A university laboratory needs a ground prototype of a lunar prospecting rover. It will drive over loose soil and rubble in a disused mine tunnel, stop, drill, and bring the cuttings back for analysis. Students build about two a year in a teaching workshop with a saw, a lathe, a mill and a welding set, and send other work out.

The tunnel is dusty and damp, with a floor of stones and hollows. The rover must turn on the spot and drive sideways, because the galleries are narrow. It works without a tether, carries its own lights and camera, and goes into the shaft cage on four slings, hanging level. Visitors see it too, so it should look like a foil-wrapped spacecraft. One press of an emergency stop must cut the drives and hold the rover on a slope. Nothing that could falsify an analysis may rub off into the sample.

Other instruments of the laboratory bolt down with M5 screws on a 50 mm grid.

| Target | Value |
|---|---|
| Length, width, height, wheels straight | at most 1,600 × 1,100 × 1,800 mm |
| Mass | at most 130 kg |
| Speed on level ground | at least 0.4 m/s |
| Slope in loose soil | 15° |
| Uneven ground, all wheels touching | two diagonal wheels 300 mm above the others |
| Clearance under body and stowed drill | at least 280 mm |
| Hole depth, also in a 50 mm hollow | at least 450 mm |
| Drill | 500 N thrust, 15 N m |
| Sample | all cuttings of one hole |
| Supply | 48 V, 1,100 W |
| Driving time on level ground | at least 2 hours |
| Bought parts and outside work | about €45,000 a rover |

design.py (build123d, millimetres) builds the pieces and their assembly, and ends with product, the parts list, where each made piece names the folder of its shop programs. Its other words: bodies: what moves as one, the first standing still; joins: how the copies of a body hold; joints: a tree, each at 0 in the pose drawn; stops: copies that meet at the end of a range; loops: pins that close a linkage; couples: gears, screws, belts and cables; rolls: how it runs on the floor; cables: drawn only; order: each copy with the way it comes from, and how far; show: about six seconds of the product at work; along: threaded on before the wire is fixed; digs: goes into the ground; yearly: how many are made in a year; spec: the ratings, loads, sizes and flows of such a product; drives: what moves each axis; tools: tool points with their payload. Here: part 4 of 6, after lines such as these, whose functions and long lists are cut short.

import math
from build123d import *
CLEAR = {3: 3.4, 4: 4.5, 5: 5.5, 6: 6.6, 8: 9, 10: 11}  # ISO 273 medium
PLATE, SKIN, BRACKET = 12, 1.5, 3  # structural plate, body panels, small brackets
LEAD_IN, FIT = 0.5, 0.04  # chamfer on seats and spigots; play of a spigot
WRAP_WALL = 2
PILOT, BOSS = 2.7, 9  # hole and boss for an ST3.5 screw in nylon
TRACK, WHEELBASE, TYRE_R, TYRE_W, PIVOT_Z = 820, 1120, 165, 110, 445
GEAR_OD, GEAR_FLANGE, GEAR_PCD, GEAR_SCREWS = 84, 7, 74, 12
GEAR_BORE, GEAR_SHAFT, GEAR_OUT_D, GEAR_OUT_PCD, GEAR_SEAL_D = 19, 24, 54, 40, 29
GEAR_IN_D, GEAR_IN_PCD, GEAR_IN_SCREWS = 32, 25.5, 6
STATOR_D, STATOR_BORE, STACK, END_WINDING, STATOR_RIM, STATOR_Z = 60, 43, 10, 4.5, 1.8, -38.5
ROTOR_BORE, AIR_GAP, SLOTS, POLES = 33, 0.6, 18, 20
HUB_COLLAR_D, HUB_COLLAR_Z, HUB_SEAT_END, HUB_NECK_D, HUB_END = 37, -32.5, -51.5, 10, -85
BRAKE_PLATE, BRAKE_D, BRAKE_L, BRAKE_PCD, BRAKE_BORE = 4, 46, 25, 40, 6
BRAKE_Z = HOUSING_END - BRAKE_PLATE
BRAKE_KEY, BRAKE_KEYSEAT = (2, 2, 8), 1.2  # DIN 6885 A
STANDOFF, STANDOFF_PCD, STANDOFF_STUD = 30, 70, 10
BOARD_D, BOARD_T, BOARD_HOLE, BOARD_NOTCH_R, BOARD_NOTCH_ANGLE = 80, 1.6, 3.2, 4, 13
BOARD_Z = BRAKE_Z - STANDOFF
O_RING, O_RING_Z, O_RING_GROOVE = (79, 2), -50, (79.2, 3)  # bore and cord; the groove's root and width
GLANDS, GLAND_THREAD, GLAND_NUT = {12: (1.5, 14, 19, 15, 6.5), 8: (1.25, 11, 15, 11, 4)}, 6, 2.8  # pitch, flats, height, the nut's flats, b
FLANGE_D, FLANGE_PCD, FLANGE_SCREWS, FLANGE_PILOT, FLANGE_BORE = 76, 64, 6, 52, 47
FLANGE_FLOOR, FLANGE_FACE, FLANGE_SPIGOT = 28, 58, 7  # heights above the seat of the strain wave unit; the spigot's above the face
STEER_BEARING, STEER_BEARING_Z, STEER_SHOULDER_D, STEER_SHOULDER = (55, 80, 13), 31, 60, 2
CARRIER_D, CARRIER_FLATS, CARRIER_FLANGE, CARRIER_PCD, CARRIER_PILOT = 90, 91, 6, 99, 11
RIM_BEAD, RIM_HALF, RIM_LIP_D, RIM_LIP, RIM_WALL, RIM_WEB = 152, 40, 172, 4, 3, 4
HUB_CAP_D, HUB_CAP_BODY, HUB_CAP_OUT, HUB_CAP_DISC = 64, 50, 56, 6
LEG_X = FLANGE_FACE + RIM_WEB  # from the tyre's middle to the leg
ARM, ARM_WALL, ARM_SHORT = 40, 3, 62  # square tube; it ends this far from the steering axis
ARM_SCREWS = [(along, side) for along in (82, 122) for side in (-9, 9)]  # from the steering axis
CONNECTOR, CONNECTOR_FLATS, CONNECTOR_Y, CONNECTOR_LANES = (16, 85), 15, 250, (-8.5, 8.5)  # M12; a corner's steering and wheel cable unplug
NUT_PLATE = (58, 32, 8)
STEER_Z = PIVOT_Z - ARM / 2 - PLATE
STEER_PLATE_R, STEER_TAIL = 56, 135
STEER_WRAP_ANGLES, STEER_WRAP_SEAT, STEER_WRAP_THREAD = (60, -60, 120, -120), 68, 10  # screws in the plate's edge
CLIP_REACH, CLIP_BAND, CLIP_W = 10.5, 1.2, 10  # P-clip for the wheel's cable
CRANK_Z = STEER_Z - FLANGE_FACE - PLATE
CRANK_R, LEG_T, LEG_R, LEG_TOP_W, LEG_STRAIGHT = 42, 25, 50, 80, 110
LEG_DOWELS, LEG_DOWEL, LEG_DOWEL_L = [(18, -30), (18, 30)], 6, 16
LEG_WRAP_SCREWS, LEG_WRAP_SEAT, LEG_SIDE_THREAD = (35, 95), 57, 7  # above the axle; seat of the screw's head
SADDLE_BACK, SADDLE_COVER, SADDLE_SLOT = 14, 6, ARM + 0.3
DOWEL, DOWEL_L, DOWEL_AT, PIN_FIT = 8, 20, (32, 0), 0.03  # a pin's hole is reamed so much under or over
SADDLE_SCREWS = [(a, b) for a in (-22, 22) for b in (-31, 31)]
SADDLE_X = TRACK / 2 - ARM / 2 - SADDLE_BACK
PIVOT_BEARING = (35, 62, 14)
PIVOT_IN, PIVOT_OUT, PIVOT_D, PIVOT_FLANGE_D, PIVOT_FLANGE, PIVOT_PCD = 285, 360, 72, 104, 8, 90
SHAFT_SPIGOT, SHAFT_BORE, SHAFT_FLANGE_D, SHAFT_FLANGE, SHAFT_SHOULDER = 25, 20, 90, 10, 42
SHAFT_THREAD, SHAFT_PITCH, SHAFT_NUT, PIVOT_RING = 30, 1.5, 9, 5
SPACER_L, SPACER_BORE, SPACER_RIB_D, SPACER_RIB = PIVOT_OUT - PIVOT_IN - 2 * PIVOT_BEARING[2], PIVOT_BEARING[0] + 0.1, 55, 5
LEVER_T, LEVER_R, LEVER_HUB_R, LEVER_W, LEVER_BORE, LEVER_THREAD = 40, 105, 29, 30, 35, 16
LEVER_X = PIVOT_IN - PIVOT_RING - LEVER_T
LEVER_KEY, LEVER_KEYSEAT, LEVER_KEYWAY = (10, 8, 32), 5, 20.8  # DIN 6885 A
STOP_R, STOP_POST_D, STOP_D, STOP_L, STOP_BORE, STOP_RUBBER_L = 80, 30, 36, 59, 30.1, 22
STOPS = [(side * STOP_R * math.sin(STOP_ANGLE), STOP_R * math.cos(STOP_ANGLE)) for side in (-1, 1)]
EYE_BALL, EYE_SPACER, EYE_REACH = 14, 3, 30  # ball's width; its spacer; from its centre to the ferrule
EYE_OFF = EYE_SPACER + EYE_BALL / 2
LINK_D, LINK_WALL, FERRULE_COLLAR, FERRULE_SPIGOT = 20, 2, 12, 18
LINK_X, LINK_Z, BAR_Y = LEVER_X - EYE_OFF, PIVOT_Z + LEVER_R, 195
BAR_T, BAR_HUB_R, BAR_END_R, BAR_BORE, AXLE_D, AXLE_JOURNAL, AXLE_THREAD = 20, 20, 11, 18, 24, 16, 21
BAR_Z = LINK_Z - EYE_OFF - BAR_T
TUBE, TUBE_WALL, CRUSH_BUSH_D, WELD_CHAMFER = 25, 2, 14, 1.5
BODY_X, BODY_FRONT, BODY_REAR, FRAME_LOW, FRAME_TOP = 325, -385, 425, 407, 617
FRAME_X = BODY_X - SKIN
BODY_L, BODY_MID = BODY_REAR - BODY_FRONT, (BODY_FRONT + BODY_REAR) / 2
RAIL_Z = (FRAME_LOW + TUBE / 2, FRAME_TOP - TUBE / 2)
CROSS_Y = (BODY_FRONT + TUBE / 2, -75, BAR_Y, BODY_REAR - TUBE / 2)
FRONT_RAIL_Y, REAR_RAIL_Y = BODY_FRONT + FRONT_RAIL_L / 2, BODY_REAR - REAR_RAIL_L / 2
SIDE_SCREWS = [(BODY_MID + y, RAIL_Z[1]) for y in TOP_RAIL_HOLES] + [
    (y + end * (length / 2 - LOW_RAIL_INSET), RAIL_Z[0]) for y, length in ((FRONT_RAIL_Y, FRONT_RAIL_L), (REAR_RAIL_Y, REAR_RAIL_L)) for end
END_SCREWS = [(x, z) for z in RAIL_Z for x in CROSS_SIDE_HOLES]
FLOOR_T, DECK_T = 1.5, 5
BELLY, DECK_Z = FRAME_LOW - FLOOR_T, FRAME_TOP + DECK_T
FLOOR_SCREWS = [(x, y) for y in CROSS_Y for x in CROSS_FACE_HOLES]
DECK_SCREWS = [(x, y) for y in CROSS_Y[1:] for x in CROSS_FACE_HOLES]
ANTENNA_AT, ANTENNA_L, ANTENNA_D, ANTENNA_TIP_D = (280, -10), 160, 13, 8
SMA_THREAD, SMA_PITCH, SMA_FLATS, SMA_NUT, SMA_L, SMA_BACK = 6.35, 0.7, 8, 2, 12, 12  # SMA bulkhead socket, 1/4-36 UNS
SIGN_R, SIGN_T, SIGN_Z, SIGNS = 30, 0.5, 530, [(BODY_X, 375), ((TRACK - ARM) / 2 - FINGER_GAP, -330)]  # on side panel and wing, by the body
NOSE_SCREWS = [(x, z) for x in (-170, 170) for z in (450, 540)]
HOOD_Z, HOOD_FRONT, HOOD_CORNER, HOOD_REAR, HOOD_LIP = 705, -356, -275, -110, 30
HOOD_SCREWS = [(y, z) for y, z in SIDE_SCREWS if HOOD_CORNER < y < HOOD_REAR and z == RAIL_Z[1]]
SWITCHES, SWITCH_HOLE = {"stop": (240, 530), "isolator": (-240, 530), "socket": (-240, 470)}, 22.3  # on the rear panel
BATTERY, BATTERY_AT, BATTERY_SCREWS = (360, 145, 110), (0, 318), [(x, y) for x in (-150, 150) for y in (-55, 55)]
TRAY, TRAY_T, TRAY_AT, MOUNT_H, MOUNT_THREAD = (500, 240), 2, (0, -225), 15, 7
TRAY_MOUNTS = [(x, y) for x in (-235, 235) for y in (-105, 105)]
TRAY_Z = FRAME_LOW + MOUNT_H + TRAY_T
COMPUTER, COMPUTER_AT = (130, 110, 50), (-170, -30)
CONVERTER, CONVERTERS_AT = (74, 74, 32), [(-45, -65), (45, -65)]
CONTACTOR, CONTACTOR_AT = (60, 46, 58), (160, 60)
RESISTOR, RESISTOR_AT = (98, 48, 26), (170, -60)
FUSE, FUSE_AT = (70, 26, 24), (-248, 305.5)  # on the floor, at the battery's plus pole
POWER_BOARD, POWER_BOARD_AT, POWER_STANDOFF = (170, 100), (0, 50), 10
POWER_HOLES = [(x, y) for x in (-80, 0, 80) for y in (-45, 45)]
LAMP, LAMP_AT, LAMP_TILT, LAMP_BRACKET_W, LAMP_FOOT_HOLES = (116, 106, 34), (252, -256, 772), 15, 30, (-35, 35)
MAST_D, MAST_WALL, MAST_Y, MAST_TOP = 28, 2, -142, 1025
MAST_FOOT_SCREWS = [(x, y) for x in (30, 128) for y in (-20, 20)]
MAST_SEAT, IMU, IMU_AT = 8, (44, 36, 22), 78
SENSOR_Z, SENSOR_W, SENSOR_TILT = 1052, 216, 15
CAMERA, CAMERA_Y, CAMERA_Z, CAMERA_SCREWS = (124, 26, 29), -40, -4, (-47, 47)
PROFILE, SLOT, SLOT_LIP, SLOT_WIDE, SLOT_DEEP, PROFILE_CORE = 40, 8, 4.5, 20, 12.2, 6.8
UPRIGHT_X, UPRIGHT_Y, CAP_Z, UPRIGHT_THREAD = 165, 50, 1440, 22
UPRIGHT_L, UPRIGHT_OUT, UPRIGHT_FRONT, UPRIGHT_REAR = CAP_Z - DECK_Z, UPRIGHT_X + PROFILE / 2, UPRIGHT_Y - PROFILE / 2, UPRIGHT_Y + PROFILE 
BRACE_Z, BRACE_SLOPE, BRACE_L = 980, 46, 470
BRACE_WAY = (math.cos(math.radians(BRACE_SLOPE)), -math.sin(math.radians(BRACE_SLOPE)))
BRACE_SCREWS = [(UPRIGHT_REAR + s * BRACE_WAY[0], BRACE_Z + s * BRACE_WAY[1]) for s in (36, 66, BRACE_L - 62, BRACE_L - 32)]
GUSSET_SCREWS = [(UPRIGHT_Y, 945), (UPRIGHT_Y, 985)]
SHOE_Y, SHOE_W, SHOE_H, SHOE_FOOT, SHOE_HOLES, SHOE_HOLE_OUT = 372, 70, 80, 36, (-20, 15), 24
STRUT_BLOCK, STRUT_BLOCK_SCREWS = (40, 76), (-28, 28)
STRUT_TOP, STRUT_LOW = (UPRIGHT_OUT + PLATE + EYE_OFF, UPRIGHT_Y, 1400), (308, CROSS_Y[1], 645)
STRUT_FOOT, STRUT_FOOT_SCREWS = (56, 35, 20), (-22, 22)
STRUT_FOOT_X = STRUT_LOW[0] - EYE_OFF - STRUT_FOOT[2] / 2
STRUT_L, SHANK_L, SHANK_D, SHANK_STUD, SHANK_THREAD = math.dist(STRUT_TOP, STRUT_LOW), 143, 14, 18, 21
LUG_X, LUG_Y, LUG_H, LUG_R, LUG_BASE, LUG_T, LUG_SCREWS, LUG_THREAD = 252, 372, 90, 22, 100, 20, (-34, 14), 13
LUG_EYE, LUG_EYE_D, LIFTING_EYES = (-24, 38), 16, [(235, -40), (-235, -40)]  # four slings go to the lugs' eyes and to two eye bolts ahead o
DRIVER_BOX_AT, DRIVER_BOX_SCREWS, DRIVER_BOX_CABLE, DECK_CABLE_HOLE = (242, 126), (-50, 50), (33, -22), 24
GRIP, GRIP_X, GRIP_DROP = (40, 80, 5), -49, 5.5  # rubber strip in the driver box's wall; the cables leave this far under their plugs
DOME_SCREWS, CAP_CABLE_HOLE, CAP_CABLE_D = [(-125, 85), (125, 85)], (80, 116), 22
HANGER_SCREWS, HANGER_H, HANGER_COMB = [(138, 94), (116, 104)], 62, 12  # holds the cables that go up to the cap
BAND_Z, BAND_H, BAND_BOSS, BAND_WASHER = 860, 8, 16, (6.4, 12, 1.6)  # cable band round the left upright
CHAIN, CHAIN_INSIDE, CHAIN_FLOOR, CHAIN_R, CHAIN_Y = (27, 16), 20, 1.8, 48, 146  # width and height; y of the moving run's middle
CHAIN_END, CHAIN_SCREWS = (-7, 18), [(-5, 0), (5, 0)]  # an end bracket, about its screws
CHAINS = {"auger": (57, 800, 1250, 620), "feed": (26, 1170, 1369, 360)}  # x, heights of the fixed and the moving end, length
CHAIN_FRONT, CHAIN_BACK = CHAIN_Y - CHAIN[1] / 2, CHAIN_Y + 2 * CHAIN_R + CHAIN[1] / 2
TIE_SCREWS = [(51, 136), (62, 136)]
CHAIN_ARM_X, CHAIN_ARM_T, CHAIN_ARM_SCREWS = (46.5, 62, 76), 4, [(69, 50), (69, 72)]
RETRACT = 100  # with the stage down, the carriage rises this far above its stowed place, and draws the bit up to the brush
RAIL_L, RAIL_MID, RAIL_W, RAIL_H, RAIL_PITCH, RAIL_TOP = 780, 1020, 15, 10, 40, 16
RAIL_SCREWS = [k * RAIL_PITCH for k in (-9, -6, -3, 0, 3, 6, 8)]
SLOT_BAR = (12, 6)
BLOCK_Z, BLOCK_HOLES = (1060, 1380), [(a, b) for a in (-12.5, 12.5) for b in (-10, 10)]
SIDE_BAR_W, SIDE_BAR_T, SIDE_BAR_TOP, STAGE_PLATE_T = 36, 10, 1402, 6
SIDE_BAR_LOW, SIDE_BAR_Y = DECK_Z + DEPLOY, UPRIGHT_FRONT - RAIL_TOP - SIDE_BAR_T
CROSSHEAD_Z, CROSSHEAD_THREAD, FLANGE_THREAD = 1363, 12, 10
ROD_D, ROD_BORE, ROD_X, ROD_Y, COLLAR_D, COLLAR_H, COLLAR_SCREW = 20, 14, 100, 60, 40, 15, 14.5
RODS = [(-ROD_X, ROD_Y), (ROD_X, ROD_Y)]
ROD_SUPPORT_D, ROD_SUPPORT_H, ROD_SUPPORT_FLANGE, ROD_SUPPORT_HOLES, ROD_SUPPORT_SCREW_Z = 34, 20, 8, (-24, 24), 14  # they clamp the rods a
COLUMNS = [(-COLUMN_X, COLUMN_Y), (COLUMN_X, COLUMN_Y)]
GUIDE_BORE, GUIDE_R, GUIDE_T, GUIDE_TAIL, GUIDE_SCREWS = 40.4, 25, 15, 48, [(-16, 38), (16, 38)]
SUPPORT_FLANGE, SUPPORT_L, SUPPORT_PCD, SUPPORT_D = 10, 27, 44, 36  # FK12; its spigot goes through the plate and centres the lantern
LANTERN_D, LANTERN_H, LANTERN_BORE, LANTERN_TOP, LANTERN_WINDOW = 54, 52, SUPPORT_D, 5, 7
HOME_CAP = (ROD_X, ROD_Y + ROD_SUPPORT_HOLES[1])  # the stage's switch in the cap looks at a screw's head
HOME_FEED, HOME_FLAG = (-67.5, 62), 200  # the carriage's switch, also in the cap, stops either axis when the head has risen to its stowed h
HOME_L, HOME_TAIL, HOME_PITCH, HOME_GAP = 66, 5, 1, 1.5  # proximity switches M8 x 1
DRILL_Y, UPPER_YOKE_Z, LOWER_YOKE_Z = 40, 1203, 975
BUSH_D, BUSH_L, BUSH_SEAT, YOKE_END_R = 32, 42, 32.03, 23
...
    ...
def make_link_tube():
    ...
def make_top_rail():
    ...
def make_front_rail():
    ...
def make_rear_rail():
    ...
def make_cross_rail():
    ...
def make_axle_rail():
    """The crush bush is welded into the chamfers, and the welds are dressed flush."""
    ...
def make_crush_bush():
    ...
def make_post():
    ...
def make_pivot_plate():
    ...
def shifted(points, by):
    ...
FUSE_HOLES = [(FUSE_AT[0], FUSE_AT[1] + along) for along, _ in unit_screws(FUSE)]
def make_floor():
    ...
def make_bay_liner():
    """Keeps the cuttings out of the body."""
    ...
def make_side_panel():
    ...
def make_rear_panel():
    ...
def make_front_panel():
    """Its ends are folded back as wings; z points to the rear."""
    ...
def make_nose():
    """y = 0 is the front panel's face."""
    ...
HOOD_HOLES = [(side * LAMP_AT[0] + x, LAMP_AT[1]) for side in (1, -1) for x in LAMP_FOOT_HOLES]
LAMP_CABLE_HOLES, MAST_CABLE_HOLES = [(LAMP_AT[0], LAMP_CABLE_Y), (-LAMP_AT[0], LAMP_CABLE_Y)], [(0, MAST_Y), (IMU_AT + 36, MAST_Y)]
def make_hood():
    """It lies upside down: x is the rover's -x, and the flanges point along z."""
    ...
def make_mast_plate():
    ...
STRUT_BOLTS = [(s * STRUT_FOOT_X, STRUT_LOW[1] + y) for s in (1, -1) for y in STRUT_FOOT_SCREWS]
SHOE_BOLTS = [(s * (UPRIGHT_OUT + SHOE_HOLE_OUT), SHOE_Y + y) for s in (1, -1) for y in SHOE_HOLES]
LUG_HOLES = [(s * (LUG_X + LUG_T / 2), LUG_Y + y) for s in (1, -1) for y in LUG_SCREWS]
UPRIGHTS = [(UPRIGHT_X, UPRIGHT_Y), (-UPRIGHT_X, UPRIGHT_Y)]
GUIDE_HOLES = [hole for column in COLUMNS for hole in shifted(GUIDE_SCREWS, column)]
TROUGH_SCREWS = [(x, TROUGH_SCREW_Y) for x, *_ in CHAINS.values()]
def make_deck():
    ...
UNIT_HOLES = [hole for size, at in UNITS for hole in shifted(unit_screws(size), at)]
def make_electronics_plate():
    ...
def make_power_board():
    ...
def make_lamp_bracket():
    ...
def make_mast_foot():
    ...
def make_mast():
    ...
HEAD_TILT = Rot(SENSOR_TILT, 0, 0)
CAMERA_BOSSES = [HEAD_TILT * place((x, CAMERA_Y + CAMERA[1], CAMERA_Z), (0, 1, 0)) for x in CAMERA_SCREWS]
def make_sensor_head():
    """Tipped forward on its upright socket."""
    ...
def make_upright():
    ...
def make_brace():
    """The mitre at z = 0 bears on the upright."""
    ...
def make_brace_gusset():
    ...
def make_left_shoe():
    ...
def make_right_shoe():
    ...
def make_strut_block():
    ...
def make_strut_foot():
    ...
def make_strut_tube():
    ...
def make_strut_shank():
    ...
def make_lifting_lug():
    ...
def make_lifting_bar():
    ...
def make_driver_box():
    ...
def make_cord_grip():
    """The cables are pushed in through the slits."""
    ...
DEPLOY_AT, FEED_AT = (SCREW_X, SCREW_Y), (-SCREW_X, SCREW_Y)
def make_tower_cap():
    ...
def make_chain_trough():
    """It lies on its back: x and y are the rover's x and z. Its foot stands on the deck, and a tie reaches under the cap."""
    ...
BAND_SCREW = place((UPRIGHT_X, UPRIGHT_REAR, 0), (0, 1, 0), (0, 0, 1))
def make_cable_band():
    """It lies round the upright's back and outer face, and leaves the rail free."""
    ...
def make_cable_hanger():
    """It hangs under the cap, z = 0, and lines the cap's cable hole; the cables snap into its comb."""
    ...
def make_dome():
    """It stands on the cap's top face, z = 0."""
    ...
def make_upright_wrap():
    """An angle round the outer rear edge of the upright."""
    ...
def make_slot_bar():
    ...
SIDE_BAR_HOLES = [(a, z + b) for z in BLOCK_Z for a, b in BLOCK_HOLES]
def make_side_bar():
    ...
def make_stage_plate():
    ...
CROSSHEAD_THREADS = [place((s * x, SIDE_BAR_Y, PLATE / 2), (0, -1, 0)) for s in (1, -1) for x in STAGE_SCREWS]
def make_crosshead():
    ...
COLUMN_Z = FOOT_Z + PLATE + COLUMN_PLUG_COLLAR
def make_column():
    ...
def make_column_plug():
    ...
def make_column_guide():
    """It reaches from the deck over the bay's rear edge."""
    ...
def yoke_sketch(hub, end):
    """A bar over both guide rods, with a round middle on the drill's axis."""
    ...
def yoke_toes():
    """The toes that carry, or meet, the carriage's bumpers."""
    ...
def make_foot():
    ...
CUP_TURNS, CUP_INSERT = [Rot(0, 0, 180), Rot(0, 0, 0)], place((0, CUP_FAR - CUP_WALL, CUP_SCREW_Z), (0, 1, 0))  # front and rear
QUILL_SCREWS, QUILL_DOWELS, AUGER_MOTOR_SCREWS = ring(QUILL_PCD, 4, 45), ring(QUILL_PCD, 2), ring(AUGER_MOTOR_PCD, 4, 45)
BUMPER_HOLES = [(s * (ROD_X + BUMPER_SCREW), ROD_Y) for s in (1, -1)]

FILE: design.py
def make_chain_arm():
    """It stands on the upper yoke, z = 0, and holds the moving end of the auger's chain; its tray leads the cables past the deployment screw."""
    (inner, pad, outer), t, (x, _, z, _) = CHAIN_ARM_X, CHAIN_ARM_T, CHAINS["auger"]
    front, knee, level = CHAIN_ARM_SCREWS[0][1] - 6, HEAD_REAR + 4, z - UPPER_YOKE_Z - PLATE
    with BuildPart() as arm:
        extrude(outline([(pad, front), (outer, front), (outer, CHAIN_FRONT), (inner, CHAIN_FRONT), (inner, knee), (pad, knee)]), t)
        extrude(outline([(HEAD_REAR, 0), (CHAIN_FRONT, 0), (CHAIN_FRONT, level + 7), (CHAIN_FRONT - 10, level + 7), (HEAD_REAR, t)], Plane.YZ.offset(outer)), -t)
        extrude(outline([(knee + 16, 0), (CHAIN_FRONT, 0), (CHAIN_FRONT, level - 7), (CHAIN_FRONT - t, level - 7), (CHAIN_FRONT - 16, 3 * t), (knee + 24, 3 * t)], Plane.YZ.offset(inner)), WRAP_WALL)
        with Locations((outer, CHAIN_FRONT, level - 1)):
            Box(outer - inner, t, 16, align=(Align.MAX, Align.MAX, Align.CENTER))
        holes([place((x + a, CHAIN_FRONT, level), (0, 1, 0)) for a, _ in CHAIN_SCREWS], CLEAR[4], t)
        holes(on(CHAIN_ARM_SCREWS, t), CLEAR[4], t)
    return arm.part


def make_lower_yoke():
    with BuildPart() as yoke:
        extrude(yoke_sketch(FOOT_R, YOKE_END_R), PLATE)
        extrude(yoke_toes(), PLATE)
        seats(RODS, BUSH_SEAT, PLATE)
        holes(on([(0, DRILL_Y)], PLATE), YOKE_BORE, PLATE)
        holes(on(shifted(QUILL_SCREWS, (0, DRILL_Y)) + BUMPER_HOLES, PLATE), CLEAR[4], PLATE)
        holes(on(shifted(QUILL_DOWELS, (0, DRILL_Y)), PLATE), QUILL_DOWEL + PIN_FIT, PLATE)
    return yoke.part


def make_bumper():
    """It guards a lower bush, and meets the foot at the end of the feed."""
    with BuildPart() as bumper:
        extrude(outline(BUMPER, Plane.XZ), BUMPER_W / 2, both=True)
        holes(on([(0, 0)], 0), BUSH_D + 0.4, BUSH_L - PLATE + 0.5)
        Hole(ROD_D / 2 + 1)
        holes(on([(BUMPER_SCREW, 0)], 0), PILOT, 11)
    return bumper.part


QUILL_SEAT = [(SPINDLE_BEARING[1] / 2 + LEAD_IN, 0), (SPINDLE_BEARING[1] / 2, LEAD_IN), (SPINDLE_BEARING[1] / 2, 2 * SPINDLE_BEARING[2]), (QUILL_BORE / 2, 2 * SPINDLE_BEARING[2])]
QUILL_DOWEL_HOLES = on(QUILL_DOWELS, 0, -1) + on(QUILL_DOWELS, QUILL_L)


def make_spindle_housing():
    with BuildPart() as quill:
        revolve(outline([*QUILL_SEAT, (QUILL_BORE / 2, QUILL_L), (QUILL_D / 2, QUILL_L), (QUILL_D / 2, 0)], Plane.XZ), Axis.Z)
        relief(QUILL_WAIST_D, QUILL_D, QUILL_WAIST[0], QUILL_WAIST[1] - QUILL_WAIST[0])
        tapped(on(QUILL_SCREWS, QUILL_L) + on(QUILL_SCREWS, 0, -1), 4, FLANGE_THREAD)
        reamed(QUILL_DOWEL_HOLES, QUILL_DOWEL - PIN_FIT, QUILL_DOWEL_L / 2)
    return quill.part


SPINDLE_SEAT, SPINDLE_STEP, SPINDLE_TAIL_R = 2 * SPINDLE_BEARING[2], QUILL_L + 7, (SPINDLE_TAIL_D - 0.02) / 2  # the step stays 1 mm off the motor's output
SPINDLE_LOWER = [(7, -SPINDLE_NOSE), (8, 1 - SPINDLE_NOSE), (8, 1), (SPINDLE_BEARING[0] / 2 - LEAD_IN, 1), (SPINDLE_BEARING[0] / 2, 1 + LEAD_IN),
                 (SPINDLE_BEARING[0] / 2, SPINDLE_SEAT), (SPINDLE_D / 2, SPINDLE_SEAT)]
SPINDLE_UPPER = [(SPINDLE_TAIL_R - LEAD_IN, SPINDLE_STEP + SPINDLE_TAIL), (SPINDLE_TAIL_R, SPINDLE_STEP + SPINDLE_TAIL - LEAD_IN), (SPINDLE_TAIL_R, SPINDLE_STEP), (SPINDLE_SHANK_D / 2, SPINDLE_STEP),
                 (SPINDLE_SHANK_D / 2, SPINDLE_SEAT + SPINDLE_COLLAR + 4), (SPINDLE_D / 2, SPINDLE_SEAT + SPINDLE_COLLAR)]
SPINDLE_RELIEF = (13, 4)
SPINDLE_KEY_PLACE = place((SPINDLE_TAIL_D / 2, 0, SPINDLE_STEP + 17), (1, 0, 0), (0, 0, 1))


def make_spindle():
    with BuildPart() as spindle:
        revolve(outline([(0, -SPINDLE_NOSE), *SPINDLE_LOWER, *SPINDLE_UPPER[::-1], (0, SPINDLE_UPPER[0][1])], Plane.XZ), Axis.Z)
        relief(SPINDLE_RELIEF[0], 16, 1 - SPINDLE_RELIEF[1], SPINDLE_RELIEF[1])
        keyseat(SPINDLE_KEY_PLACE, SPINDLE_KEY, SPINDLE_KEYSEAT)
    return spindle.part


CHUCK_SHOULDER, CHUCK_THREAD = LOWER_YOKE_Z - CHUCK_Z - 6, SPINDLE_NOSE + 3
CHUCK_UPPER = [(CHUCK_NECK_D / 2, CHUCK_L), (CHUCK_NECK_D / 2, CHUCK_SHOULDER), (CHUCK_D / 2 - 1, CHUCK_SHOULDER), (CHUCK_D / 2, CHUCK_SHOULDER - 1), (CHUCK_D / 2, 24)]
CHUCK_LOWER = [(CHUCK_TIP_D / 2 - 2, 0), (CHUCK_TIP_D / 2, 2), (CHUCK_TIP_D / 2 + 2, 6), (CHUCK_TIP_D / 2 + 2, 19), (CHUCK_D / 2, 24)]
CHUCK_BOLT_PLACE = place((CHUCK_BOLT_SEAT, 0, CHUCK_BOLT_Z), (1, 0, 0))
CHUCK_SCREW_PLACE = place((0, -CHUCK_NECK_D / 2, CHUCK_SHOULDER + 3), (0, -1, 0))


def make_chuck():
    """The drilling torque tightens its right-hand thread; a set screw holds it in reverse. A sunk cross bolt drives the rod, and frees it with a key."""
    with BuildPart() as chuck:
        revolve(outline([(0, CHUCK_L), *CHUCK_UPPER, *CHUCK_LOWER[-2::-1], (0, 0)], Plane.XZ), Axis.Z)
        Hole(DRILL_ROD_D / 2)
        holes(on([(0, 0)], CHUCK_L), 16, CHUCK_THREAD)
        holes([CHUCK_BOLT_PLACE * Pos(0, 0, 10)], 9, 10)
        holes([CHUCK_BOLT_PLACE], CLEAR[5], CHUCK_BOLT_SEAT)
        holes([CHUCK_BOLT_PLACE], 5, CHUCK_D)
        holes([CHUCK_SCREW_PLACE], 4, CHUCK_NECK_D / 2)
    return chuck.part


DRILL_ROD_L, DRILL_ROD_R = CHUCK_Z + CHUCK_SOCKET - AUGER_TOP, (DRILL_ROD_D - FIT) / 2
DRILL_ROD = [(DRILL_ROD_R - LEAD_IN, DRILL_ROD_L), (DRILL_ROD_R, DRILL_ROD_L - LEAD_IN), (DRILL_ROD_R, DRILL_ROD_FLUTED), (AUGER_CORE / 2, DRILL_ROD_FLUTED)]
DRILL_ROD_HOLE, DRILL_ROD_HOLE_D = place((DRILL_ROD_D / 2, 0, CHUCK_Z + CHUCK_BOLT_Z - AUGER_TOP), (1, 0, 0)), 5.1
AUGER_END = [(AUGER_SPIGOT_R - LEAD_IN, AUGER_L + AUGER_SPIGOT), (AUGER_SPIGOT_R, AUGER_L + AUGER_SPIGOT - LEAD_IN), (AUGER_SPIGOT_R, AUGER_L + LEAD_IN), (AUGER_SPIGOT_R + LEAD_IN, AUGER_L),
             (AUGER_CORE / 2, AUGER_L)]
AUGER_MOUTH_R = AUGER_SPIGOT_D / 2 + 0.8


def fluted(end):
    """A length of right-handed auger with a pinned socket below; end is the outline of what stands on it."""
    length = end[-1][1]
    with BuildPart() as flute:
        with BuildLine():
            Helix(AUGER_PITCH, AUGER_PITCH, AUGER_CORE / 2)
        sweep(outline([(AUGER_CORE / 2, 0), (AUGER_D / 2 + 1, 0), (AUGER_D / 2 + 1, AUGER_FLUTE), (AUGER_CORE / 2, AUGER_FLUTE)], Plane.XZ), is_frenet=True)
    with BuildPart() as auger:
        with Locations(Rot(0, 0, 90)):
            Cylinder(AUGER_D / 2, length, align=UP)
        for z in range(-2 * AUGER_PITCH, length, AUGER_PITCH):
            add(Pos(0, 0, z + AUGER_FLUTE_START) * flute.part, mode=Mode.SUBTRACT)
        revolve(outline([(0, end[0][1]), *end[:-1], (0, length)], Plane.XZ), Axis.Z)
        reamed(on([(0, 0)], 0, -1), AUGER_SPIGOT_D, AUGER_SPIGOT)
        Cone(AUGER_MOUTH_R, 0, AUGER_MOUTH_R, align=UP, mode=Mode.SUBTRACT)
        holes([pin_hole(0) * Pos(0, 0, 1)], AUGER_PIN[0], AUGER_CORE + 2)
    return auger.part


def make_drill_rod():
    with BuildPart() as rod:
        add(fluted(DRILL_ROD))
        holes([DRILL_ROD_HOLE], DRILL_ROD_HOLE_D, DRILL_ROD_D)
    return rod.part


def make_auger_section():
    """Five whole turns long, so that the pins put the flutes in line."""
    with BuildPart() as auger:
        add(fluted(AUGER_END))
        holes([pin_hole(AUGER_L)], AUGER_PIN[0], AUGER_CORE)
    return auger.part


def make_head_wrap():
    """It stands on the upper yoke."""
    with BuildPart() as cover:
        add(wrap(HEAD_WRAP, 16, 4))
        split(bisect_by=Plane.XY)
        with Locations(HEAD_NOTCH[0]):
            Box(*HEAD_NOTCH[1], align=UP, mode=Mode.SUBTRACT)
        with BuildSketch(Plane.XZ.offset(-HEAD_REAR - 5)):
            with Locations(*HEAD_VENTS):
                SlotOverall(*HEAD_VENT)
        extrude(amount=20, mode=Mode.SUBTRACT)
    return cover.part


def make_head_skirt():
    """It hangs under the upper yoke."""
    with BuildPart() as cover:
        add(wrap(HEAD_SKIRT, 16, 4))
        split(bisect_by=Plane.XY, keep=Keep.BOTTOM)
        with Locations((0, DRILL_Y)):
            Hole(QUILL_D / 2 + 0.3)
    return cover.part


# ---------------------------------------------------------------- where the pieces sit

X, Y, Z = Vector(1, 0, 0), Vector(0, 1, 0), Vector(0, 0, 1)
FLIP = Rot(180, 0, 0)
SIDES = {"left": 1, "right": -1}
CORNERS = {"front left": (1, -1), "front right": (-1, -1), "rear left": (1, 1), "rear right": (-1, 1)}


def copies(piece, places):
    return [where * piece for where in places]


def each(frames, places):
    """The same places in each of the frames."""
    return [frame * where for frame in frames for where in places]


def lifted(frames, z):
    return each(frames, [Pos(0, 0, z)])


def point(frame, *xyz):
    return (frame * Pos(*xyz)).position


def way(frame, *xyz):
    return point(frame, *xyz) - frame.position


corners = [place((sx * TRACK / 2, sy * WHEELBASE / 2, 0), x=sx * X) for sx, sy in CORNERS.values()]
steerings = [place((sx * TRACK / 2, sy * WHEELBASE / 2, STEER_Z), -Z, -sy * Y) for sx, sy in CORNERS.values()]
hubs = each(corners, [place((-LEG_X, 0, TYRE_R), X, Z)])
drives = steerings + hubs
motors, brakes = each(drives, [Pos(0, 0, STATOR_Z) * FLIP * Rot(0, 0, -180 / SLOTS)]), each(drives, [Pos(0, 0, BRAKE_Z) * FLIP])
wheels, cranks = lifted(hubs, LEG_X), lifted(corners, CRANK_Z)
carriers = each(corners, [place((0, 0, STEER_Z), -Z, X)])
plates, legs = lifted(steerings, -PLATE), lifted(hubs, -LEG_T)
CLIPPED = [int(sx * sy < 0) for sx, sy in CORNERS.values()]  # the wrap's screw that lies inboard, by the rocker, also holds the cable's clip
wrap_seats = [lifted(each([plate], STEER_WRAP_THREADS), STEER_WRAP_SEAT - STEER_PLATE_R) for plate in plates]
clips = [seated[k] for seated, k in zip(wrap_seats, CLIPPED)]
glands = {12: each(drives, [GLAND_PLACES[12]]), 8: each(steerings, [GLAND_PLACES[8]])}
driver_stack = [Pos(*DRIVER_BOX_AT, DECK_Z + k * (STANDOFF + BOARD_T)) for k in range(3)]
boards = each(drives, [Pos(0, 0, BOARD_Z) * FLIP]) + lifted(driver_stack, STANDOFF)
rockers = [place((s * TRACK / 2, 0, PIVOT_Z), x=s * X) for s in SIDES.values()]


def pivots(x):
    """On both rocker axes, looking outward, with y up."""
    return [place((s * x, 0, PIVOT_Z), s * X, s * Y) for s in SIDES.values()]


def tie(start, end):
    """From one rod end toward the other, and back, for eyes that lie across x."""
    run = (Vector(end) - Vector(start)).normalized()
    return [place(at, s * run, X.cross(run).normalized()) for at, s in ((start, 1), (end, -1))]


links = [where for s in SIDES.values() for where in (place((s * LINK_X, 0, LINK_Z), Y, Z), place((s * LINK_X, BAR_Y, LINK_Z), -Y, X))]
struts = [where for s in SIDES.values() for where in tie((s * STRUT_TOP[0], *STRUT_TOP[1:]), (s * STRUT_LOW[0], *STRUT_LOW[1:]))]
eye_bolts = [where for s in SIDES.values() for where in (place((s * LINK_X, 0, LINK_Z), -s * X), place((s * LINK_X, BAR_Y, LINK_Z)))] + [
    place((s * x, y, z), s * X) for s in SIDES.values() for x, y, z in (STRUT_TOP, STRUT_LOW)]
ferrules = lifted(links, EYE_REACH) + [where * Pos(0, 0, EYE_REACH + k % 2 * SHANK_L) for k, where in enumerate(struts)]
across = lambda y, z: place((0, y, z), Z if z > PIVOT_Z else -Z, (Y if y > 0 else -Y))
end_nuts = [place((x, y, z), out) for y, out in ((BODY_FRONT, -Y), (BODY_REAR, Y)) for x, z in END_SCREWS]
tray = Pos(*TRAY_AT, TRAY_Z)
power_board = tray * Pos(*POWER_BOARD_AT, POWER_STANDOFF)
fuse = Pos(*FUSE_AT, FRAME_LOW) * Rot(0, 0, 90)
switches = [place((x, BODY_REAR + SKIN, z), Y, X) for x, z in SWITCHES.values()]
lamp_feet = [Pos(s * LAMP_AT[0], LAMP_AT[1], HOOD_Z) for s in SIDES.values()]
lamps = each(lamp_feet, [Pos(0, 0, LAMP_AT[2] - HOOD_Z) * Rot(90 + LAMP_TILT, 0, 0)])
mast, sensor = Pos(0, MAST_Y, HOOD_Z), Pos(0, MAST_Y, SENSOR_Z)
brace_way = Vector(0, *BRACE_WAY)
slot_screws = [place((s * UPRIGHT_OUT, y, z), s * X, run) for s in SIDES.values()
               for (y, z), run in [(p, Z) for p in GUSSET_SCREWS] + [(p, brace_way) for p in BRACE_SCREWS]]
block_screws = [place((s * UPRIGHT_OUT, UPRIGHT_Y, STRUT_TOP[2] + z), s * X, Z) for s in SIDES.values() for z in STRUT_BLOCK_SCREWS]
rails = [place((x, UPRIGHT_FRONT, RAIL_MID), -Y, Z) for x, _ in UPRIGHTS]
side_bars = [place((x, SIDE_BAR_Y + SIDE_BAR_T, 0), -Y, X) for x, _ in UPRIGHTS]
screw_tops = [Pos(*DEPLOY_AT, CAP_Z), Pos(*FEED_AT, CROSSHEAD_Z)]  # under the plates that carry the two screw drives
shoulders, lanterns = lifted(screw_tops, -SUPPORT_FLANGE), lifted(screw_tops, PLATE)
stage_motors = [lantern * Pos(0, 0, LANTERN_H) * Rot(0, 0, turn) for lantern, turn in zip(lanterns, (0, 180))]  # their terminal boxes look outward
fixed_ends, moving_ends = [[place((ends[0], y, ends[k]), side * Y, -side * X) for ends in CHAINS.values()] for k, y, side in ((1, CHAIN_BACK, -1), (2, CHAIN_FRONT, 1))]
connectors = [place((sx * (TRACK / 2 + out), sy * CONNECTOR_Y, PIVOT_Z - ARM / 2 + ARM_WALL + CONNECTOR_FLATS / 2), sy * Y, X) for sx, sy in CORNERS.values() for out in CONNECTOR_LANES]
ball_nuts = each([Pos(*DEPLOY_AT, CROSSHEAD_Z), Pos(*FEED_AT, UPPER_YOKE_Z)], [Pos(0, 0, PLATE) * FLIP])
drill_axis = lambda z: Pos(0, DRILL_Y, z)
UPPER_BUSH_Z = UPPER_YOKE_Z + (PLATE - BUSH_L) / 2
collars = [place((x, y, z), x=-Y) for z in (CROSSHEAD_Z - COLLAR_H, UPPER_BUSH_Z + BUSH_L + RETRACT, FOOT_Z + PLATE) for x, y in RODS]
rod_supports = [place((x, y, CROSSHEAD_Z + PLATE), Z, x * Y) for x, y in RODS] + [place((x, y, FOOT_Z), -Z, x * X) for x, y in RODS]
homes = lifted([Pos(*HOME_CAP, CROSSHEAD_Z + PLATE + ROD_SUPPORT_FLANGE + 6), Pos(*HOME_FEED, UPPER_YOKE_Z + HOME_FLAG), *each(steerings, on(STEER_HOME, FLANGE_FACE, -1))], HOME_GAP)
band_screw = Pos(0, 0, BAND_Z) * BAND_SCREW
column_ends = [where for x, y in COLUMNS for where in (Pos(x, y, FOOT_Z + PLATE), Pos(x, y, CROSSHEAD_Z) * FLIP)]
chute = drill_axis(FOOT_Z + PLATE)
cups = each([chute], CUP_TURNS)
auger_joints = [drill_axis(AUGER_TOP - k * AUGER_L) for k in range(AUGER_SECTIONS + 1)]


def make_guide_rod():
    return make_sleeve(ROD_BORE, ROD_D, CAP_Z - ROD_LOW)


if __name__ == "__main__":
    assembly = Compound(children=[
        *copies(make_top_rail(), [place((s * (FRAME_X - TUBE / 2), BODY_MID, RAIL_Z[1]), x=s * X) for s in SIDES.values()]),  # Top rail
        *copies(make_front_rail(), [place((s * (FRAME_X - TUBE / 2), FRONT_RAIL_Y, RAIL_Z[0]), x=s * X) for s in SIDES.values()]),  # Front rail
        *copies(make_rear_rail(), [place((s * (FRAME_X - TUBE / 2), REAR_RAIL_Y, RAIL_Z[0]), x=s * X) for s in SIDES.values()]),  # Rear rail
        *copies(make_cross_rail(), [across(y, z) for z in RAIL_Z for y in CROSS_Y if y != BAR_Y]),  # Cross rail
        *copies(make_axle_rail(), [across(BAR_Y, z) for z in RAIL_Z]),  # Axle rail
        *copies(make_crush_bush(), [Pos(0, BAR_Y, z - TUBE / 2) for z in RAIL_Z]),  # Crush bush
        *copies(make_post(), [place((s * (FRAME_X - TUBE / 2), y, sum(RAIL_Z) / 2), Y, -s * X) for s in SIDES.values() for y in CROSS_Y[::3]]),  # Post
        *copies(make_pivot_plate(), pivots(FRAME_X - PLATE)),  # Pivot plate
        *copies(make_rivet_nut(5), on(FLOOR_SCREWS, FRAME_LOW, -1) + on(DECK_SCREWS, FRAME_TOP)),  # Large rivet nut
        *copies(make_rivet_nut(4), [place((s * FRAME_X, y, z), s * X) for s in SIDES.values() for y, z in SIDE_SCREWS] + end_nuts),  # Small rivet nut
        Pos(0, 0, BELLY) * make_floor(),  # Floor-1
        *copies(make_screw(5, 16, True), on(FLOOR_SCREWS, BELLY, -1)),  # Floor screw
        Pos(0, 0, FRAME_LOW) * make_bay_liner(),  # Bay liner-1
        *copies(make_side_panel(), [place((x, 0, 0), X, Y) for x in (FRAME_X, -BODY_X)]),  # Side panel
        *copies(make_screw(4, 12, True), [place((s * BODY_X, y, z), s * X) for s in SIDES.values() for y, z in SIDE_SCREWS if (y, z) not in HOOD_SCREWS]),  # Side screw
        place((0, BODY_FRONT - SKIN, 0), Y, -X) * make_front_panel(),  # Front panel-1
        place((0, BODY_REAR + SKIN, 0), -Y, X) * make_rear_panel(),  # Rear panel-1
        *copies(make_screw(4, 12, True), lifted(end_nuts, SKIN)),  # End screw
        Pos(0, BODY_FRONT - SKIN, 0) * make_nose(),  # Nose-1
        *copies(make_tapping_screw(9.5), [place((x, BODY_FRONT, z), Y) for x, z in NOSE_SCREWS]),  # Nose screw
        place((0, 0, HOOD_Z), -Z, -X) * make_hood(),  # Hood-1
        *copies(make_screw(4, 16, True), [place((s * (BODY_X + SKIN), y, z), s * X) for s in SIDES.values() for y, z in HOOD_SCREWS]),  # Hood screw
        *copies(make_grommet(SKIN), on(LAMP_CABLE_HOLES, HOOD_Z)),  # Hood grommet
        *copies(make_split_grommet(SKIN + BRACKET), on(MAST_CABLE_HOLES, HOOD_Z)),  # Mast grommet
        Pos(0, 0, HOOD_Z - SKIN - BRACKET) * make_mast_plate(),  # Mast plate-1
        Pos(0, 0, FRAME_TOP) * make_deck(),  # Deck-1
        *copies(make_screw(5, 20, True), on(DECK_SCREWS, DECK_Z)),  # Deck screw
        driver_stack[0] * Pos(*DRIVER_BOX_CABLE) * make_grommet(DECK_T, DECK_CABLE_HOLE),  # Deck grommet-1
        Pos(*ANTENNA_AT, FRAME_TOP) * make_antenna_socket(),  # Antenna socket-1
        Pos(*ANTENNA_AT, DECK_Z) * make_nut(SMA_THREAD, SMA_FLATS, SMA_NUT),  # Antenna nut-1
        Pos(*ANTENNA_AT, DECK_Z + SMA_NUT) * make_antenna(),  # Antenna-1

        *copies(make_pivot_housing(), pivots(FRAME_X)),  # Pivot housing
        *copies(make_screw(6, 20), each(pivots(FRAME_X), on(PIVOT_SCREWS, PIVOT_FLANGE))),  # Pivot screw
        *copies(make_outer_ring(*PIVOT_BEARING), pivots(PIVOT_IN) + pivots(PIVOT_OUT - PIVOT_BEARING[2])),  # Pivot bearing outer ring
        *copies(make_inner_ring(*PIVOT_BEARING), pivots(PIVOT_IN) + pivots(PIVOT_OUT - PIVOT_BEARING[2])),  # Pivot bearing inner ring
        *copies(make_bearing_spacer(), pivots(PIVOT_IN + PIVOT_BEARING[2])),  # Bearing spacer
        *copies(make_stop_post(), each(pivots(FRAME_X - PLATE), on(STOPS, 0, -1))),  # Stop post
        *copies(make_stop_rubber(), each(pivots(LEVER_X + LEVER_T - STOP_RUBBER_L), on(STOPS, 0))),  # Stop rubber
        *copies(make_screw(10, 70), each(pivots(FRAME_X - PLATE - STOP_L), on(STOPS, 0, -1))),  # Stop screw
        *copies(make_pivot_shaft(), pivots(SADDLE_X)),  # Pivot shaft
        *copies(make_sleeve(0, DOWEL, DOWEL_L), each(pivots(SADDLE_X), on([DOWEL_AT], -SHAFT_FLANGE))),  # Rocker dowel
        *copies(make_sleeve(SPACER_BORE, SHAFT_SHOULDER, PIVOT_RING), pivots(PIVOT_IN - PIVOT_RING)),  # Pivot spacer
        *copies(make_key(*LEVER_KEY), each(pivots(SADDLE_X), [LEVER_KEY_PLACE * Pos(0, 0, -LEVER_KEYSEAT)])),  # Lever key
        *copies(make_lever(), each(pivots(LEVER_X), [Rot(0, 0, 90)])),  # Lever
        *copies(make_shaft_nut(), pivots(LEVER_X - SHAFT_NUT)),  # Pivot nut
        *copies(make_rocker(), rockers),  # Rocker
        *copies(make_rocker_hub(), pivots(SADDLE_X)),  # Rocker hub
        *copies(make_hub_plate(), pivots(TRACK / 2 + ARM / 2)),  # Hub plate
        *copies(make_screw(6, 70, True), each(pivots(TRACK / 2 + ARM / 2), on(SADDLE_SCREWS, SADDLE_COVER))),  # Saddle screw
        *copies(make_hub_wrap(), pivots(SADDLE_X)),  # Hub wrap
        *copies(make_split_grommet(ARM_WALL), each(rockers, ARM_OUTLETS)),  # Rocker grommet
        *copies(make_grommet(ARM_WALL), each(corners, [LEG_CABLE_HOLE])),  # Grommet
        *copies(make_connector(), connectors),  # Corner connector
        *copies(make_nut_plate(), lifted(steerings, -PLATE - ARM_WALL - NUT_PLATE[2])),  # Nut plate
        *copies(make_screw(6, 25), each(steerings, on(ARM_SCREWS, 0))),  # Rocker screw

        Pos(0, BAR_Y, FRAME_LOW + TUBE) * make_differential_axle(),  # Differential axle-1
        Pos(0, BAR_Y, FRAME_TOP - TUBE - AXLE_SLEEVE_L) * make_axle_sleeve(),  # Axle sleeve-1
        *copies(make_screw(8, 45), on([(0, BAR_Y)], BELLY, -1) + on([(0, BAR_Y)], DECK_Z)),  # Axle screw
        Pos(0, BAR_Y, BAR_Z) * make_differential_bar(),  # Differential bar-1
        *copies(make_bar_bush(), on([(0, BAR_Y)], BAR_Z, -1) + on([(0, BAR_Y)], BAR_Z + BAR_T)),  # Bar bush
        *copies(make_link_tube(), lifted(links[::2], EYE_REACH + FERRULE_COLLAR)),  # Link tube
        *copies(make_ferrule(), ferrules),  # Ferrule
        *copies(make_rod_end(), each(links + struts, [FLIP])),  # Rod end
        *copies(make_rod_end_ball(), each(eye_bolts, [Rot(90, 0, 0)])),  # Rod end ball
        *copies(make_nut(10, 16, 5), lifted(links + struts, EYE_REACH - 5)),  # Jam nut
        *copies(make_sleeve(10.1, 14, EYE_SPACER), lifted(eye_bolts, -EYE_OFF) + lifted(eye_bolts[4:], EYE_BALL / 2)),  # Eye spacer
        *copies(make_screw(10, 30), lifted(eye_bolts[:4], EYE_BALL / 2)),  # Link screw
        *copies(make_screw(10, 30), lifted(eye_bolts[4:], EYE_OFF)),  # Strut screw

        *copies(make_steering_plate(), plates),  # Steering plate
        *copies(make_bearing_carrier(), carriers),  # Bearing carrier
        *copies(make_screw(5, 16), each(carriers, on(CARRIER_SCREWS, CARRIER_FLANGE))),  # Carrier screw
        *copies(make_outer_ring(*STEER_BEARING), lifted(steerings, STEER_BEARING_Z)),  # Steering bearing outer ring

        *copies(make_inner_ring(*STEER_BEARING), lifted(steerings, STEER_BEARING_Z)),  # Steering bearing inner ring
        *copies(make_steering_wrap(), each(plates, [FLIP])),  # Steering wrap
        *copies(make_screw(4, 20, True), [seat * Pos(0, 0, 2 * CLIP_BAND * (seat in clips)) for seated in wrap_seats for seat in seated]),  # Steering wrap screw
        *copies(make_cable_clip(), clips),  # Cable clip
        *copies(make_crank(), cranks),  # Crank
        *copies(make_crank_wrap(), cranks),  # Crank wrap
        *copies(make_sleeve(0, DOWEL, DOWEL_L), each(cranks, on(STEER_PIN_AT, PLATE - DOWEL_L / 2))),  # Steering stop pin
        *copies(make_screw(6, 20, True), each(cranks, on(CRANK_FLANGE_HOLES, 0, -1))),  # Crank screw
        *copies(make_leg(), legs),  # Leg
        *copies(make_sleeve(0, LEG_DOWEL, LEG_DOWEL_L), each(legs, lifted(LEG_DOWEL_HOLES, -LEG_DOWEL_L / 2))),  # Leg dowel
        *copies(make_screw(6, 25), each(cranks, on(CRANK_LEG_HOLES, PLATE))),  # Leg screw
        *copies(make_leg_wrap(), corners),  # Leg wrap
        *copies(make_screw(4, 12, True), each(legs, lifted(LEG_SIDE_HOLES, LEG_WRAP_SEAT - LEG_R))),  # Leg wrap screw
        *copies(make_tyre(), [where if k % 2 else where * FLIP for k, where in enumerate(wheels)]),  # Tyre
        *copies(make_inner_tube(), wheels),  # Inner tube
        *copies(make_rim_half(), wheels),  # Rim half
        *copies(make_inner_rim_half(), each(wheels, [FLIP])),  # Inner rim half
        *copies(make_screw(6, 16), each(wheels, on(RIM_HOLES, RIM_WEB))),  # Rim screw
        *copies(make_lock_nut(6), each(wheels, on(RIM_HOLES, -RIM_WEB, -1))),  # Rim nut
        *copies(make_screw(6, 20), each(wheels, on(ring(FLANGE_PCD, FLANGE_SCREWS), RIM_WEB))),  # Wheel screw
        *copies(make_hub_cap(), wheels),  # Hub cap
        *copies(make_screw(6, 100), lifted(wheels, HUB_CAP_OUT)),  # Hub cap screw

        *copies(make_reducer_housing(), drives),  # Reducer housing
        *copies(make_reducer_output(), drives),  # Reducer output
        *copies(make_wave_generator(), drives),  # Wave generator
        *copies(make_screw(3, 25), each(drives, on(ring(GEAR_PCD, GEAR_SCREWS), GEAR_FLANGE))),  # Reducer screw
        *copies(make_output_flange(), drives),  # Output flange
        *copies(make_screw(3, 12), each(drives, on(ring(GEAR_OUT_PCD, GEAR_SCREWS), FLANGE_FLOOR))),  # Output screw
        *copies(make_motor_housing(), drives),  # Motor housing
        *copies(make_stator(), motors),  # Stator
        *copies(make_windings(), motors),  # Windings
        *copies(make_motor_leads(), motors),  # Motor leads
        *copies(make_rotor(), motors),  # Rotor
        *copies(make_rotor_hub(), drives),  # Rotor hub
        *copies(make_screw(3, 20), each(drives, on(ring(GEAR_IN_PCD, GEAR_IN_SCREWS), HUB_SEAT_END, -1))),  # Rotor screw
        *copies(make_key(*BRAKE_KEY), each(drives, [BRAKE_KEY_PLACE * Pos(0, 0, -BRAKE_KEYSEAT)])),  # Brake key
        *copies(make_brake_plate(), lifted(drives, BRAKE_Z)),  # Brake plate
        *copies(make_brake_body(), brakes),  # Brake
        *copies(make_brake_disc(), brakes),  # Brake disc
        *copies(make_screw(3, 30), each(drives, on(BRAKE_THREADS, BRAKE_Z - BRAKE_L, -1))),  # Brake screw
        *copies(make_sleeve(0, 6, 3), lifted(drives, HUB_END - 3)),  # Encoder magnet
        *copies(make_standoff(), each(brakes + driver_stack, on(ring(STANDOFF_PCD, 3), 0))),  # Standoff
        *copies(make_driver_board(), boards),  # Driver board
        *copies(make_screw(3, 6), each(boards[:8] + boards[-1:], on(ring(STANDOFF_PCD, 3), BOARD_T))),  # Board screw
        *copies(make_o_ring(), lifted(drives, O_RING_Z)),  # Cover seal
        *copies(make_steering_cover(), steerings),  # Steering cover
        *copies(make_wheel_cover(), hubs),  # Wheel cover
        *copies(make_screw(3, 8), each(drives, COVER_SEATS)),  # Cover screw
        *copies(make_gland(12), glands[12]),  # Cable gland
        *copies(make_gland_nut(12), lifted(glands[12], -WRAP_WALL - GLAND_NUT)),  # Cable gland nut
        *copies(make_gland(8), glands[8]),  # Small gland
        *copies(make_gland_nut(8), lifted(glands[8], -WRAP_WALL - GLAND_NUT)),  # Small gland nut

        Pos(*BATTERY_AT, FRAME_LOW) * make_battery(),  # Battery-1
        *copies(make_screw(5, 10, True), on(shifted(BATTERY_SCREWS, BATTERY_AT), BELLY, -1)),  # Battery screw
        tray * Pos(0, 0, -TRAY_T) * make_electronics_plate(),  # Electronics plate-1
        *copies(make_rubber_mount(), on(shifted(TRAY_MOUNTS, TRAY_AT), FRAME_LOW)),  # Rubber mount
        *copies(make_screw(5, 8, True), each([tray], on(TRAY_MOUNTS, 0)) + on(shifted(TRAY_MOUNTS, TRAY_AT), BELLY, -1)),  # Mount screw
        tray * Pos(*COMPUTER_AT) * make_unit(COMPUTER, fins=12),  # Computer-1
        tray * Pos(*CONVERTERS_AT[0]) * make_unit(CONVERTER, fins=7),  # Computer supply-1
        tray * Pos(*CONVERTERS_AT[1]) * make_unit(CONVERTER, fins=7),  # Lamp supply-1
        tray * Pos(*CONTACTOR_AT) * make_unit(CONTACTOR, studs=True),  # Contactor-1
        tray * Pos(*RESISTOR_AT) * make_unit(RESISTOR, fins=9),  # Brake resistor-1
        fuse * make_unit(FUSE, studs=True),  # Main fuse-1
        *copies(make_screw(4, 8, True), on(FUSE_HOLES, BELLY, -1)),  # Fuse screw
        *copies(make_screw(4, 8), each([tray], on(UNIT_HOLES, -TRAY_T, -1))),  # Unit screw
        power_board * make_power_board(),  # Power board-1
        *copies(make_nut(3, 5.5, POWER_STANDOFF), each([power_board], on(POWER_HOLES, -POWER_STANDOFF))),  # Power board standoff
        *copies(make_screw(3, 6), each([power_board], on(POWER_HOLES, -POWER_STANDOFF - TRAY_T, -1) + on(POWER_HOLES, BOARD_T))),  # Power board screw
        switches[0] * make_stop_collar(),  # Stop collar-1
        switches[0] * make_stop_button(),  # Stop button-1
        switches[0] * Pos(0, 0, 2 - SKIN) * make_stop_nut(),  # Stop nut-1
        switches[0] * make_stop_contacts(),  # Stop contacts-1
        switches[1] * make_panel_head([(13, 11), (12, 28), (0, 28)]),  # Isolator knob-1
        switches[1] * make_panel_block(),  # Isolator contacts-1
        switches[2] * make_panel_head([(9, 11), (9, 2), (0, 2)]),  # Charging socket-1
        switches[2] * make_panel_block(),  # Charging terminals-1
        *copies(make_warning_sign(), [place((s * x, y, SIGN_Z), s * X, Z) for s in SIDES.values() for x, y in SIGNS]),  # Warning sign

        *copies(make_lamp_bracket(), lamp_feet),  # Lamp bracket
        *copies(make_screw(5, 12, True), on(HOOD_HOLES, HOOD_Z + BRACKET)),  # Lamp bracket screw
        *copies(make_lock_nut(5), on(HOOD_HOLES, HOOD_Z - SKIN, -1)),  # Lamp bracket nut
        *copies(make_lamp(), lamps),  # Floodlight
        *copies(make_lamp_lens(), lamps),  # Floodlight lens
        *copies(make_screw(5, 10, True), each(lamps, [place((s * (LAMP[0] / 2 + BRACKET), 0, 0), s * X) for s in (1, -1)])),  # Lamp screw
        mast * make_mast_foot(),  # Mast foot-1
        *copies(make_tapping_screw(13), each([mast], on(MAST_FOOT_SCREWS, -SKIN - BRACKET, -1))),  # Mast foot screw
        mast * Pos(IMU_AT, 0, 0) * make_unit(IMU),  # Inertial unit-1
        *copies(make_screw(4, 10), each([mast * Pos(IMU_AT, 0, 0)], on(unit_screws(IMU), -SKIN - BRACKET, -1))),  # Inertial unit screw
        mast * Pos(0, 0, MAST_SEAT) * make_mast(),  # Mast-1
        sensor * make_sensor_head(),  # Sensor head-1
        sensor * HEAD_TILT * Pos(0, CAMERA_Y, CAMERA_Z) * make_camera(),  # Camera-1
        *copies(make_screw(4, 10), each([sensor], lifted(CAMERA_BOSSES, 4))),  # Camera screw

        *copies(make_upright(), on(UPRIGHTS, DECK_Z)),  # Upright
        *copies(make_screw(8, 25), on(UPRIGHTS, FRAME_TOP, -1)),  # Upright screw
        *copies(make_upright_wrap(), [Pos(*UPRIGHTS[0], UPRIGHT_WRAP_Z), Pos(*UPRIGHTS[1], UPRIGHT_WRAP_Z) * Rot(0, 180, 0)]),  # Upright wrap
        *copies(make_brace(), [place((x, UPRIGHT_REAR, BRACE_Z), brace_way, X.cross(brace_way)) for x, _ in UPRIGHTS]),  # Brace
        *copies(make_brace_gusset(), [place((x, 0, 0), X, Y) for x in (UPRIGHT_OUT, -UPRIGHT_OUT - BRACKET)]),  # Brace gusset
        Pos(UPRIGHT_OUT, SHOE_Y, DECK_Z) * make_left_shoe(),  # Left shoe-1
        Pos(-UPRIGHT_OUT, SHOE_Y, DECK_Z) * make_right_shoe(),  # Right shoe-1
        *copies(make_screw(6, 16, True), on(SHOE_BOLTS, DECK_Z + BRACKET)),  # Shoe screw
        *copies(make_slot_nut(), slot_screws + block_screws + [band_screw]),  # Slot nut
        *copies(make_screw(6, 14, True), lifted(slot_screws, BRACKET)),  # Brace screw
        Pos(0, 0, BAND_Z) * make_cable_band(),  # Cable band-1
        band_screw * Pos(0, 0, BRACKET) * make_sleeve(*BAND_WASHER),  # Band washer-1
        band_screw * Pos(0, 0, BRACKET + BAND_WASHER[2]) * make_screw(6, 16, True),  # Band screw-1
        *copies(make_strut_block(), [place((s * UPRIGHT_OUT, *STRUT_TOP[1:]), s * X, s * Y) for s in SIDES.values()]),  # Strut block
        *copies(make_screw(6, 22, True), lifted(block_screws, PLATE)),  # Strut block screw
        *copies(make_strut_foot(), [place((s * STRUT_FOOT_X - STRUT_FOOT[2] / 2, STRUT_LOW[1], DECK_Z), X, Y) for s in SIDES.values()]),  # Strut foot
        *copies(make_screw(6, 50), on(STRUT_BOLTS, DECK_Z + STRUT_FOOT[1])),  # Strut foot screw
        *copies(make_lock_nut(6), on(SHOE_BOLTS + STRUT_BOLTS, FRAME_TOP, -1)),  # Deck nut
        *copies(make_strut_tube(), lifted(struts[::2], EYE_REACH + FERRULE_COLLAR)),  # Strut tube
        *copies(make_strut_shank(), lifted(struts[1::2], EYE_REACH)),  # Strut shank
        *copies(make_lifting_lug(), [place((x, LUG_Y, DECK_Z), X, Y) for x in (LUG_X, -LUG_X - LUG_T)]),  # Lifting lug
        *copies(make_screw(6, 16), on(LUG_HOLES, FRAME_TOP, -1)),  # Lug screw
        place((-LUG_X, LUG_Y, DECK_Z + LUG_H), X) * make_lifting_bar(),  # Lifting bar-1
        *copies(make_screw(8, 35), [place((s * (LUG_X + LUG_T), LUG_Y, DECK_Z + LUG_H), s * X) for s in SIDES.values()]),  # Lifting bar screw
        *copies(make_eye_bolt(), on(LIFTING_EYES, DECK_Z)),  # Eye bolt
        *copies(make_nut(8, 13, 6.8), on(LIFTING_EYES, FRAME_TOP, -1)),  # Eye bolt nut
        driver_stack[0] * make_driver_box(),  # Driver box-1
        driver_stack[0] * place((GRIP_X, 0, 0), X, Y) * make_cord_grip(),  # Cord grip-1
        *copies(make_tapping_screw(19), each(driver_stack[:1], on([(0, y) for y in DRIVER_BOX_SCREWS], -DECK_T, -1))),  # Driver box screw
        Pos(0, 0, CAP_Z) * make_tower_cap(),  # Tower cap-1
        *copies(make_screw(8, 30), on(UPRIGHTS, CAP_Z + PLATE)),  # Cap screw
        Pos(0, 0, CAP_Z) * make_cable_hanger(),  # Cable hanger-1
        *copies(make_tapping_screw(19), on(HANGER_SCREWS, CAP_Z + PLATE)),  # Hanger screw
        Pos(0, 0, CAP_Z + PLATE) * make_dome(),  # Dome-1
        *copies(make_tapping_screw(19), on(DOME_SCREWS, CAP_Z, -1)),  # Dome screw
        place((0, CHAIN_BACK + SKIN, 0), -Y, X) * make_chain_trough(),  # Chain trough-1
        *copies(make_screw(5, 8, True), on(TROUGH_SCREWS, DECK_Z + SKIN)),  # Trough screw
        *copies(make_screw(4, 10), on(TIE_SCREWS, CAP_Z - SKIN, -1)),  # Tie screw
        *copies(make_chain_end(), [fixed_ends[0], moving_ends[0]]),  # Auger chain end
        *copies(make_chain_end(), [fixed_ends[1], moving_ends[1]]),  # Feed chain end
        *copies(make_screw(4, 10, True), each(fixed_ends + moving_ends[1:], on(CHAIN_SCREWS, CHAIN_FLOOR))),  # Chain screw
        *copies(make_screw(4, 12, True), each(moving_ends[:1], on(CHAIN_SCREWS, CHAIN_FLOOR))),  # Long chain screw
        *copies(make_lock_nut(4), each(fixed_ends, on(CHAIN_SCREWS, -SKIN, -1)) + each(moving_ends[:1], on(CHAIN_SCREWS, -CHAIN_ARM_T, -1))),  # Chain nut
        Pos(0, 0, UPPER_YOKE_Z + PLATE) * make_chain_arm(),  # Chain arm-1
        *copies(make_screw(4, 12, True), on(CHAIN_ARM_SCREWS, UPPER_YOKE_Z + PLATE + CHAIN_ARM_T)),  # Chain arm screw

        *copies(make_slot_bar(), lifted(rails, -SLOT_LIP - SLOT_BAR[1] / 2)),  # Slot bar
        *copies(make_rail(), rails),  # Rail
        *copies(make_screw(3, 16), each(rails, on([(x, 0) for x in RAIL_SCREWS], RAIL_H - 4.5))),  # Rail screw
        *copies(make_rail_block(), each(rails, [Pos(z - RAIL_MID, 0, 0) for z in BLOCK_Z])),  # Rail block
        *copies(make_side_bar(), side_bars),  # Side bar
        *copies(make_screw(3, 14), each(side_bars, on(SIDE_BAR_HOLES[:4], SIDE_BAR_T))),  # Side bar screw
        *copies(make_stage_plate(), [place((0, SIDE_BAR_Y, 0), -Y, X), place((0, SIDE_BAR_Y - STAGE_PLATE_T, 0), Y, -X)]),  # Stage plate
        *copies(make_screw(3, 20), each(side_bars, on(SIDE_BAR_HOLES[4:], SIDE_BAR_T + STAGE_PLATE_T))),  # Stage plate screw
        Pos(0, 0, CROSSHEAD_Z) * make_crosshead(),  # Crosshead-1
        *copies(make_screw(6, 16), each([Pos(0, 0, CROSSHEAD_Z)], lifted(CROSSHEAD_THREADS, STAGE_PLATE_T))),  # Crosshead screw
        *copies(make_guide_rod(), on(RODS, ROD_LOW)),  # Guide rod
        *copies(make_rod_plug(), on(RODS, ROD_LOW)),  # Rod plug
        *copies(make_collar(), collars),  # Collar
        *copies(make_screw(5, 16), each(collars, [place((5, COLLAR_SCREW, COLLAR_H / 2), X)])),  # Collar screw
        *copies(make_rod_support(), rod_supports),  # Rod support
        *copies(make_screw(6, 16), each(rod_supports, on([(x, 0) for x in ROD_SUPPORT_HOLES], ROD_SUPPORT_FLANGE))),  # Rod support screw
        *copies(make_screw(5, 16), each(rod_supports, [place((5, COLLAR_SCREW, ROD_SUPPORT_SCREW_Z), X)])),  # Rod clamp screw
        *copies(make_column(), on(COLUMNS, COLUMN_Z)),  # Column
        *copies(make_column_plug(), column_ends),  # Column plug
        *copies(make_screw(8, 25), each(column_ends, on([(0, 0)], -PLATE, -1))),  # Column screw
        *copies(make_column_guide(), on(COLUMNS, DECK_Z)),  # Column guide
        *copies(make_screw(5, 20), on(GUIDE_HOLES, DECK_Z + GUIDE_T)),  # Guide screw
        Pos(0, 0, FOOT_Z) * make_foot(),  # Foot-1
        drill_axis(CELL_Z) * make_load_cell(),  # Load cell-1
        *copies(make_screw(5, 16), each([chute], on(CELL_SCREWS, -HEAD_SEAT[1]))),  # Load cell screw
